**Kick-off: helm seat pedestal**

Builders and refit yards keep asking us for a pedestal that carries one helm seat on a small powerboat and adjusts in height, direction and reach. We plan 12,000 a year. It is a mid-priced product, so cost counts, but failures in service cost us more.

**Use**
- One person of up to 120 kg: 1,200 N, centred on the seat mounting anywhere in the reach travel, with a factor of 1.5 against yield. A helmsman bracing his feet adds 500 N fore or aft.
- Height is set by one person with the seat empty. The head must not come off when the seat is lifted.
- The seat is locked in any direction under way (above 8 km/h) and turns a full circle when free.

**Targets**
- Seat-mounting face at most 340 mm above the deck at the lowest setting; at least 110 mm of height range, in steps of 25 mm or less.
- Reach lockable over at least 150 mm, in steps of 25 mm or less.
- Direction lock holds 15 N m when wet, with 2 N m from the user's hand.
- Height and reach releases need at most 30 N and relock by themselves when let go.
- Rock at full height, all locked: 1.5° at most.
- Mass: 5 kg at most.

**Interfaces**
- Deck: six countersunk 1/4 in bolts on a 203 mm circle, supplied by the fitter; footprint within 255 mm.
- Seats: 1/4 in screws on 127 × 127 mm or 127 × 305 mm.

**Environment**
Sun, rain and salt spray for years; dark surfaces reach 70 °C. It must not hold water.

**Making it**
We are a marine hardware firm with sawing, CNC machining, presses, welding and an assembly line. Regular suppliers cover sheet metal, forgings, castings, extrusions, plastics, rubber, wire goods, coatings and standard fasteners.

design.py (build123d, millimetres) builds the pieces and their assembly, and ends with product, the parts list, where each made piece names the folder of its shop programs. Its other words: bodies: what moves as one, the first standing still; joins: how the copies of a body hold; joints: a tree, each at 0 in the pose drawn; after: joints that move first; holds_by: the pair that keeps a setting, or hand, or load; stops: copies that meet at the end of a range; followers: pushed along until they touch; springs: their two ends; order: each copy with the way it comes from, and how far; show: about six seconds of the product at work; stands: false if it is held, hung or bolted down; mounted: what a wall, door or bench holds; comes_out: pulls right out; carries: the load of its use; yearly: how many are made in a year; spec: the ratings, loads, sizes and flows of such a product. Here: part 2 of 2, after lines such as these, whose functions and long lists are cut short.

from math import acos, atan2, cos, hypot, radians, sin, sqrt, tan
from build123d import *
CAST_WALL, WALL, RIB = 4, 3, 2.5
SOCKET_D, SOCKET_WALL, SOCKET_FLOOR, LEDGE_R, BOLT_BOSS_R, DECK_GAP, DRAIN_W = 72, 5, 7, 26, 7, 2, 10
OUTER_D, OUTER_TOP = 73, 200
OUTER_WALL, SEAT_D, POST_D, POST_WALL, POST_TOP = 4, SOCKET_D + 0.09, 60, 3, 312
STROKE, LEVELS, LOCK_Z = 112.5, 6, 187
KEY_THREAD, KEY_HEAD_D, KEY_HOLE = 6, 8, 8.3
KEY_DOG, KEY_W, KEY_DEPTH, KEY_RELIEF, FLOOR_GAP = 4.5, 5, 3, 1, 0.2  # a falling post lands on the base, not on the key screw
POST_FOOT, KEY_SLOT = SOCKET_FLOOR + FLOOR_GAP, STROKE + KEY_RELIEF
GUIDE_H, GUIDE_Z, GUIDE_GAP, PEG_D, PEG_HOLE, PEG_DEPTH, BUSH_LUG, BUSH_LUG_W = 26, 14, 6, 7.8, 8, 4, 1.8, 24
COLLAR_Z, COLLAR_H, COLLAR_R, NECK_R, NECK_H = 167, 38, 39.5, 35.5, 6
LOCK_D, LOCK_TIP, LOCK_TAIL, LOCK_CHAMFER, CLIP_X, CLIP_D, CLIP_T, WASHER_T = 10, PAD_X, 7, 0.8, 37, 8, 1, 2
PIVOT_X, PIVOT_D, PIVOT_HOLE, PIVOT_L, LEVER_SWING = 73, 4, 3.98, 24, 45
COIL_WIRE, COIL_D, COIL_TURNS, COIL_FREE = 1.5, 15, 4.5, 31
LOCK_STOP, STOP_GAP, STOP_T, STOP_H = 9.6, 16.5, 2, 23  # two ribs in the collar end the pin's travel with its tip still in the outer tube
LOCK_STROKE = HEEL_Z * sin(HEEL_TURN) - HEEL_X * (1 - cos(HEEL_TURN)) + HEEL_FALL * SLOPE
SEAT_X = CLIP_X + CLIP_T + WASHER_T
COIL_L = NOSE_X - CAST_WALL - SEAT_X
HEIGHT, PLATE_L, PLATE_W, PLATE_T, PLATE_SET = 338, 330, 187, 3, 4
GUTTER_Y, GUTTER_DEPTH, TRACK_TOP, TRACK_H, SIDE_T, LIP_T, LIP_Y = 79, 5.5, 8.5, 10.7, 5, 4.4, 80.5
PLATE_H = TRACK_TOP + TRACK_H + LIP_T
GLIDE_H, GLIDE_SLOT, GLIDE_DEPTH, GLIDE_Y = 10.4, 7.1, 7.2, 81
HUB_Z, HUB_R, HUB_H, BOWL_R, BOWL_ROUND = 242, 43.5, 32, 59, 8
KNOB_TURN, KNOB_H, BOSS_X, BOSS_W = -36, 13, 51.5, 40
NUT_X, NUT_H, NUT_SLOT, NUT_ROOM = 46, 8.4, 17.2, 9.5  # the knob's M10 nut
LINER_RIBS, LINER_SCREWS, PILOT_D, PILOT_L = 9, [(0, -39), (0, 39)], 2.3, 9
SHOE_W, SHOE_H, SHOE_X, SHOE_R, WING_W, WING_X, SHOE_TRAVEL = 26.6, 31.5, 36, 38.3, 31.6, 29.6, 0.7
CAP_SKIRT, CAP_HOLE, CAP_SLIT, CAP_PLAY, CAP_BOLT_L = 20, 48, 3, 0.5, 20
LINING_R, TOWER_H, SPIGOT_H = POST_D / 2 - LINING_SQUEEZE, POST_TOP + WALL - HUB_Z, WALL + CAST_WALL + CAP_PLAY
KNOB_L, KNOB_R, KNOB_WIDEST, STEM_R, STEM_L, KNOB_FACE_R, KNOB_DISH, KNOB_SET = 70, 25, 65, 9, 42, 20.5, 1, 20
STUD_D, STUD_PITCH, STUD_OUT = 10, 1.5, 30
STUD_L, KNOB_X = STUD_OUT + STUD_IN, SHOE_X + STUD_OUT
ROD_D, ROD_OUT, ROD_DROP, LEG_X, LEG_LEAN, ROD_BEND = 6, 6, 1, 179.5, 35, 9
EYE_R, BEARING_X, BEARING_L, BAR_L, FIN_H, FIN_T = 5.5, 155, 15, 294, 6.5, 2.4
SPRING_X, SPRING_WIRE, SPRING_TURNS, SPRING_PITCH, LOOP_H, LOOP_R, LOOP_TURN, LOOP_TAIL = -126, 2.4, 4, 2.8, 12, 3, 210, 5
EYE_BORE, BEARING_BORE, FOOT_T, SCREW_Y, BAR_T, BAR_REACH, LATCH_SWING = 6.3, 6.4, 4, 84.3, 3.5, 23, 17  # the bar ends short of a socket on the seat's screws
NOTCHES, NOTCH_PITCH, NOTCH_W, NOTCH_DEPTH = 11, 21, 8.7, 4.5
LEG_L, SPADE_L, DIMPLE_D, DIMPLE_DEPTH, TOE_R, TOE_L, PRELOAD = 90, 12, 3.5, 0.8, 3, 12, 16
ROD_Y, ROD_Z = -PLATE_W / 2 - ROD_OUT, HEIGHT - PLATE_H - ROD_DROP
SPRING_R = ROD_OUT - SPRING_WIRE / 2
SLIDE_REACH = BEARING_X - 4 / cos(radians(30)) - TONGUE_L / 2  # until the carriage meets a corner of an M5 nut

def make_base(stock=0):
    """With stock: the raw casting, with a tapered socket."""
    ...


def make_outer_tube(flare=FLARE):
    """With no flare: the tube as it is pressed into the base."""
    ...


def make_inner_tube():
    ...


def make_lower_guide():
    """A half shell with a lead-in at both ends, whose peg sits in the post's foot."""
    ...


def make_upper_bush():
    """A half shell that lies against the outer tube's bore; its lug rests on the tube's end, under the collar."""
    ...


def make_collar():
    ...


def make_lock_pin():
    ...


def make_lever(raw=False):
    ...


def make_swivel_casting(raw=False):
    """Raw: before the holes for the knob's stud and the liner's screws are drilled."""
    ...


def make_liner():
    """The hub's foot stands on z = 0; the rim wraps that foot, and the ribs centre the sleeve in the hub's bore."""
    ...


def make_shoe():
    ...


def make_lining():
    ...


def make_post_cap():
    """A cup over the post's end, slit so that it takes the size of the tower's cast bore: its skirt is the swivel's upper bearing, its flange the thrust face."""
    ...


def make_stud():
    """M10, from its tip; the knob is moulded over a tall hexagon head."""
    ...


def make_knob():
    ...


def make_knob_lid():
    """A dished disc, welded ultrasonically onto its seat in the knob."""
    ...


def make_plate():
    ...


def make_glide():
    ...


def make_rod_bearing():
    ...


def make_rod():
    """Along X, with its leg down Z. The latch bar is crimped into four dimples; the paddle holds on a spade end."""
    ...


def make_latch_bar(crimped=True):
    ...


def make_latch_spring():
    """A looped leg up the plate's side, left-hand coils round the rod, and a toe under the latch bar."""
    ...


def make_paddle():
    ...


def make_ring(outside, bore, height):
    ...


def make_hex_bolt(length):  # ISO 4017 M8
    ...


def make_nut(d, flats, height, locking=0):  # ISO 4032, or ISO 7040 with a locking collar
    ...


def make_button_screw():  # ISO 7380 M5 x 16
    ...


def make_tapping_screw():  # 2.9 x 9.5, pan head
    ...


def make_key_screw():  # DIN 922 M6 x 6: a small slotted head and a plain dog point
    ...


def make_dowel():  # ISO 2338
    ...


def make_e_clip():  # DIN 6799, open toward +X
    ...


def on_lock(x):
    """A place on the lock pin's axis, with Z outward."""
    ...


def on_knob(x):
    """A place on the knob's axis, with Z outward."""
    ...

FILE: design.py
if __name__ == "__main__":
    hub = Pos(0, 0, HUB_Z) * Rot(0, 0, KNOB_TURN)
    latch = Pos(PLATE_SET, ROD_Y, ROD_Z)
    leg = latch * Rot(-LEG_LEAN, 0, 0)
    guide, bush, glide, bearing, screw, stop = make_lower_guide(), make_upper_bush(), make_glide(), make_rod_bearing(), make_button_screw(), make_nut(5, 8, 4.7, 1.5)
    ends = [PLATE_SET + side * BEARING_X for side in (-1, 1)]
    assembly = Compound(children=[
        Location() * make_base(),  # Base-1
        Pos(0, 0, SOCKET_FLOOR) * make_outer_tube(),  # Outer tube-1
        Pos(0, 0, POST_FOOT) * make_inner_tube(),  # Inner tube-1
        *[Pos(0, 0, POST_FOOT + GUIDE_Z) * Rot(0, 0, turn) * Rot(0, 90, 0) * guide for turn in (-90, 90)],  # Lower guide
        *[Pos(0, 0, OUTER_TOP + BUSH_LUG - GUIDE_H / 2) * Rot(0, 0, turn) * Rot(0, 90, 0) * bush for turn in (-90, 90)],  # Upper bush
        Pos(0, 0, COLLAR_Z) * make_collar(),  # Collar-1
        Pos(OUTER_D / 2, 0, LOCK_Z) * Rot(0, 90, 0) * make_key_screw(),  # Key screw, thread lock-1
        on_lock(LOCK_TIP) * make_lock_pin(),  # Lock pin-1
        on_lock(CLIP_X) * make_e_clip(),  # E-clip-1
        on_lock(CLIP_X + CLIP_T) * make_ring(20, 10.5, WASHER_T),  # Spring washer-1
        on_lock(SEAT_X) * make_ring(COIL_D, COIL_D - 2 * COIL_WIRE, COIL_L),  # Lock spring-1
        Pos(-PIVOT_X, 0, LOCK_Z) * make_lever(),  # Height lever-1
        Pos(-PIVOT_X, PIVOT_L / 2, LOCK_Z) * Rot(90, 0, 0) * make_dowel(),  # Lever pin-1
        Pos(0, 0, POST_TOP) * make_post_cap(),  # Post cap-1
        Pos(0, 0, POST_TOP + SPIGOT_H) * make_ring(24, 8.4, WASHER_T),  # Retaining washer-1
        Pos(0, 0, POST_TOP + SPIGOT_H + WASHER_T) * make_hex_bolt(CAP_BOLT_L),  # Retaining bolt-1
        Pos(0, 0, HUB_Z) * make_swivel_casting(),  # Swivel casting-1
        hub * make_liner(),  # Hub liner-1
        *[hub * Pos(x, y, -WALL) * Rot(180, 0, 0) * make_tapping_screw() for x, y in LINER_SCREWS],  # Liner screw
        hub * make_shoe(),  # Brake shoe-1
        hub * make_lining(),  # Brake lining-1
        on_knob(NUT_X - NUT_H) * make_nut(10, 16, NUT_H),  # Knob nut-1
        on_knob(SHOE_X) * Rot(0, 0, KNOB_SET) * make_stud(),  # Knob stud-1
        on_knob(KNOB_X) * Rot(0, 0, KNOB_SET) * make_knob(),  # Knob-1
        on_knob(KNOB_X + KNOB_L) * make_knob_lid(),  # Knob lid-1
        *[Pos(0, side * GLIDE_Y, HEIGHT - TRACK_TOP - GLIDE_H / 2) * Rot(0, 0, 90 - 90 * side) * glide for side in (-1, 1)],  # Glide
        Pos(PLATE_SET, 0, HEIGHT) * make_plate(),  # Slide plate-1
        *[Pos(x, ROD_Y, ROD_Z) * bearing for x in ends],  # Rod bearing
        *[Pos(x, -SCREW_Y, HEIGHT - PLATE_H - FOOT_T) * Rot(180, 0, 0) * screw for x in ends],  # Bearing screw
        *[Pos(x, -SCREW_Y, HEIGHT - PLATE_H + LIP_T) * stop for x in ends],  # Stop nut
        leg * make_rod(),  # Release rod-1
        latch * make_latch_bar(),  # Latch bar-1
        latch * Pos(SPRING_X, 0, 0) * make_latch_spring(),  # Latch spring-1
        leg * Pos(LEG_X, 0, 0) * make_paddle(),  # Paddle-1
    ])

ALLOY, CASTING, STAINLESS, ACETAL, NYLON = "aluminium 6063-T6", "aluminium A380", "stainless steel 316", "acetal (POM)", "PA6-GF30"
SPRING, SILVER, BLACK = "stainless spring steel 301", "anodised aluminium", "#161618 plastic"
# The rod and the lock pin are cold-drawn 316 (the rod yields at 560 MPa or more), the stud cold-headed; the grade names no temper
MADE = {
    "Base": (CASTING, "#c9cad2 paint"), "Outer tube": (ALLOY, SILVER), "Inner tube": (ALLOY, SILVER), "Lower guide": (ACETAL, BLACK), "Upper bush": (ACETAL, BLACK),
    "Collar": (NYLON, BLACK), "Lock pin": (STAINLESS, "stainless steel"), "Lock spring": (SPRING, "stainless steel"), "Height lever": (NYLON, BLACK),
    "Post cap": (ACETAL, BLACK), "Swivel casting": (CASTING, "#222224 paint"), "Hub liner": (ACETAL, BLACK), "Brake shoe": (ALLOY, SILVER), "Brake lining": ("rubber CR", "black rubber"),
    "Knob": ("PA6", BLACK), "Knob lid": ("PA6", BLACK), "Knob stud": (STAINLESS, "stainless steel"), "Glide": (ACETAL, BLACK), "Slide plate": (ALLOY, SILVER), "Rod bearing": (ALLOY, SILVER), "Release rod": (STAINLESS, "stainless steel"),
    "Latch bar": (ALLOY, SILVER), "Latch spring": (SPRING, "stainless steel"), "Paddle": ("PP", BLACK)}
# Screws and nuts are A4-70; the spring washer is a plain one that seats the lock spring. The deck bolts and the seat's screws come from the fitter.
BOUGHT = {
    "Key screw, thread lock": "slotted screw with dog point DIN 922 M6 x 6, stainless, with a locking patch", "Bearing screw": "ISO7380 M5x16", "Stop nut": "ISO7040 M5",
    "E-clip": "DIN6799 8", "Spring washer": "ISO7089 M10", "Lever pin": "ISO2338 4x24", "Retaining washer": "large washer ISO7093 M8, 24 x 2, stainless",
    "Retaining bolt": "hexagon bolt ISO4017 M8x20, stainless, with a locking patch DIN 267-27", "Knob nut": "ISO4032 M10", "Liner screw": "TAPPING 2.9x9.5"}
pieces = {name: {"folder": name.lower().replace(" ", "_"), "material": material, "finish": finish} for name, (material, finish) in MADE.items()}
pieces |= {name: {"bought": size, "material": SPRING if name == "E-clip" else STAINLESS, "finish": "stainless steel"} for name, size in BOUGHT.items()}
pieces["Key screw, thread lock"]["threads"] = [{"male": True, "d": KEY_THREAD, "pitch": 1, "from": [0, 0, 0], "to": [0, 0, -6]}]
pieces["Retaining bolt"]["threads"] = [{"male": True, "d": 8, "pitch": 1.25, "from": [0, 0, 0], "to": [0, 0, -CAP_BOLT_L]}]
pieces["Latch bar"]["set"] = pieces["Outer tube"]["set"] = True

KNOB_WAY = [cos(radians(KNOB_TURN)), sin(radians(KNOB_TURN)), 0]
RISE = [-FLOOR_GAP, STROKE + (KEY_W - KEY_DOG) / 2]
SLIDE = [-SLIDE_REACH - PLATE_SET, SLIDE_REACH - PLATE_SET]
TOP, BELOW = [0, 0, 1], [0, 0, -1]
PLUNGER = ["Lock pin-1", "Lever pin-1", "E-clip-1", "Spring washer-1"]


def put(copies, way=None, travel=None):
    step = {"put": copies.split(" + ")}
    return step | {"from": way, "travel": travel} if way else step


product = {
    "name": "Boat seat pedestal",
    "yearly": 12000,
    "pieces": pieces,
    # The shoe, the knob's nut, the glides and the cap float by a few tenths in the bodies that carry them
    "bodies": {
        "column": ["Base-1", "Outer tube-1", "Upper bush-1", "Upper bush-2", "Collar-1", "Key screw, thread lock-1"],
        "lock pin": PLUNGER,
        "lever": ["Height lever-1"],
        "post": ["Inner tube-1", "Lower guide-1", "Lower guide-2", "Retaining washer-1", "Retaining bolt-1"],
        "head": ["Swivel casting-1", "Post cap-1", "Hub liner-1", "Liner screw-1", "Liner screw-2", "Brake shoe-1", "Brake lining-1", "Knob nut-1", "Glide-1", "Glide-2"],
        "knob": ["Knob-1", "Knob stud-1", "Knob lid-1"],
        "plate": ["Slide plate-1", "Rod bearing-1", "Rod bearing-2", "Bearing screw-1", "Bearing screw-2", "Stop nut-1", "Stop nut-2"],
        "latch": ["Release rod-1", "Latch bar-1", "Paddle-1"]},
    "joins": [
        ["Outer tube-1", "Base-1", "press"], ["Outer tube-1", "Base-1", "stake"], ["Lever pin-1", "Lock pin-1", "press"], ["Brake lining-1", "Brake shoe-1", "glue"],
        ["Knob-1", "Knob stud-1", "overmould"], ["Paddle-1", "Release rod-1", "overmould"], ["Knob lid-1", "Knob-1", "weld"], ["Latch bar-1", "Release rod-1", "crimp"]],
    "joints": [
        {"name": "lock pin", "type": "slide", "on": "column", "moves": "lock pin", "at": [-CLIP_X, 0, LOCK_Z], "axis": [-1, 0, 0], "range": [0, LOCK_STOP]},
        {"name": "height lever", "type": "hinge", "on": "lock pin", "moves": "lever", "at": [-PIVOT_X, 0, LOCK_Z], "axis": [0, 1, 0], "range": [0, LEVER_SWING], "holds_by": "hand"},
        {"name": "height", "type": "slide", "on": "column", "moves": "post", "at": [0, 0, LOCK_Z], "axis": TOP, "range": RISE,
         "after": {"height lever": LEVER_SWING, "lock pin": LOCK_STROKE}, "holds_by": ["Lock pin-1", "Inner tube-1"]},
        {"name": "swivel", "type": "hinge", "on": "post", "moves": "head", "at": [0, 0, HUB_Z + KNOB_H], "axis": TOP, "after": {"knob": -360}, "holds_by": ["Brake lining-1", "Inner tube-1"]},
        # At 0 the stud, whose thread is greased, squeezes the lining against the post
        {"name": "knob", "type": "screw", "on": "head", "moves": "knob", "at": list(on_knob(NUT_X).position), "axis": [-v for v in KNOB_WAY], "pitch": STUD_PITCH, "range": [-3600, 0], "comes_out": True},
        # The latch locks at nine places over 168 mm, on both of the carriage's teeth
        {"name": "slide", "type": "slide", "on": "head", "moves": "plate", "at": [0, 0, HEIGHT - TRACK_TOP], "axis": [1, 0, 0], "range": SLIDE,
         "after": {"latch": LATCH_SWING}, "holds_by": ["Latch bar-1", "Swivel casting-1"]},
        {"name": "latch", "type": "hinge", "on": "plate", "moves": "latch", "at": [PLATE_SET, ROD_Y, ROD_Z], "axis": [-1, 0, 0], "range": [0, LATCH_SWING]}],
    "followers": [{"joint": "lock pin", "between": ["Height lever-1", "Collar-1"], "toward": -1}],

    "stops": [
        {"joint": "lock pin", "at": LOCK_STOP, "between": ["Spring washer-1", "Collar-1"]},
        {"joint": "height", "at": RISE[0], "between": ["Inner tube-1", "Base-1"]}, {"joint": "height", "at": RISE[1], "between": ["Inner tube-1", "Key screw, thread lock-1"]},
        {"joint": "height lever", "at": 0, "between": ["Height lever-1", "Lock pin-1"]}, {"joint": "height lever", "at": LEVER_SWING, "between": ["Height lever-1", "Lock pin-1"]},
        {"joint": "slide", "at": SLIDE[0], "between": ["Stop nut-2", "Swivel casting-1"]}, {"joint": "slide", "at": SLIDE[1], "between": ["Stop nut-1", "Swivel casting-1"]},
        {"joint": "latch", "at": 0, "between": ["Latch bar-1", "Slide plate-1"]}, {"joint": "latch", "at": LATCH_SWING, "between": ["Latch bar-1", "Slide plate-1"]}],
    "springs": [
        {"copy": "Lock spring-1", "from": ["column", [-SEAT_X - COIL_L, 0, LOCK_Z]], "to": ["lock pin", [-SEAT_X, 0, LOCK_Z]]},
        {"copy": "Latch spring-1", "from": ["latch", [PLATE_SET + SPRING_X + SPRING_TURNS * SPRING_PITCH, ROD_Y + SPRING_R + TOE_R + TOE_L, ROD_Z + ROD_DROP - BAR_T - SPRING_WIRE / 2]],
         "to": ["plate", [PLATE_SET + SPRING_X + LOOP_R, ROD_Y + SPRING_R, ROD_Z + LOOP_H + LOOP_R]]}],

    # Knob and paddle are moulded round their steel and not pushed on; the steps only say when
    "order": [
        put("Base-1"), put("Outer tube-1", TOP, 60),
        {"group": "post", "steps": [put("Inner tube-1"), put("Lower guide-1", [0, -1, 0], 35), put("Lower guide-2", [0, 1, 0], 35)]},
        put("@post", TOP, 230), put("Upper bush-1 + Upper bush-2", TOP, 147), put("Collar-1", TOP, 156), put("Key screw, thread lock-1", [1, 0, 0], 15),
        # Spring and washer go into the collar from below, and the pin through them from outside. A fork holds the washer back for the clip
        put("Lock spring-1", BELOW, 30), put("Spring washer-1", BELOW, 35),
        {"group": "plunger", "steps": [put("Lock pin-1"), put("Height lever-1", [-1, 0, 0], 15), put("Lever pin-1", [0, 1, 0], 30)]},
        put("@plunger", [-1, 0, 0], 55), put("E-clip-1", BELOW, 30),
        {"group": "head", "steps": [
            put("Swivel casting-1"), put("Post cap-1", BELOW, 80), put("Knob nut-1", BELOW, 25),
            {"group": "liner", "steps": [put("Hub liner-1"), {"group": "shoe", "steps": [put("Brake shoe-1"), put("Brake lining-1", [-v for v in KNOB_WAY], 10)]}, put("@shoe", TOP, 35)]},
            put("@liner", BELOW, 40), put("Liner screw-1 + Liner screw-2", BELOW, 15),
            {"group": "knob", "steps": [put("Knob stud-1"), put("Knob-1", KNOB_WAY, 15), put("Knob lid-1", KNOB_WAY, 10)]}, put("@knob", KNOB_WAY, 20)]},
        put("@head", TOP, 85), put("Retaining washer-1", TOP, 15), put("Retaining bolt-1", TOP, 25),
        put("Glide-1", [0, -1, 0], 12), put("Glide-2", [0, 1, 0], 12), put("Slide plate-1", [1, 0, 0], 250),
        put("Stop nut-1", [-1, 0, 0], 20), put("Stop nut-2", [1, 0, 0], 20),
        {"group": "latch", "steps": [
            put("Release rod-1"), put("Paddle-1", [0, -sin(radians(LEG_LEAN)), -cos(radians(LEG_LEAN))], 70), put("Rod bearing-2", [-1, 0, 0], 330),
            {"group": "bar", "steps": [put("Latch bar-1"), put("Latch spring-1", [0, -1, 0], 30)]}, put("@bar", [-1, 0, 0], 315), put("Rod bearing-1", [-1, 0, 0], 20)]},
        put("@latch", BELOW, 25), put("Bearing screw-1 + Bearing screw-2", BELOW, 20)],
    "show": [
        {"move": {"height lever": LEVER_SWING}, "seconds": 0.5}, {"move": {"height": STROKE}, "seconds": 1.2}, {"move": {"height lever": 0}, "seconds": 0.3},
        {"move": {"latch": LATCH_SWING}, "seconds": 0.4}, {"move": {"slide": -4 * NOTCH_PITCH}, "seconds": 1}, {"move": {"latch": 0}, "seconds": 0.3},
        {"move": {"knob": -360}, "seconds": 0.5}, {"move": {"swivel": 180}, "seconds": 1.5}, {"move": {"knob": 0}, "seconds": 0.5}],
    "carries": [{"on": ["Slide plate-1"], "newtons": 1200}],
    "stands": False,
    "mounted": ["Base-1"],
    "spec": {
        "use": "boat, outdoor, wet, salt", "mates": [["Base-1", "PCD 203"]],
        "work": [{"drive": "height lever", "by": "hand", "out": "lock pin", "travel": 6}],
        "loads": [{"joint": "height lever", "newtons": 60}, {"joint": "latch", "newtons": 60}, {"joint": "knob", "newton_metres": 4}]}}
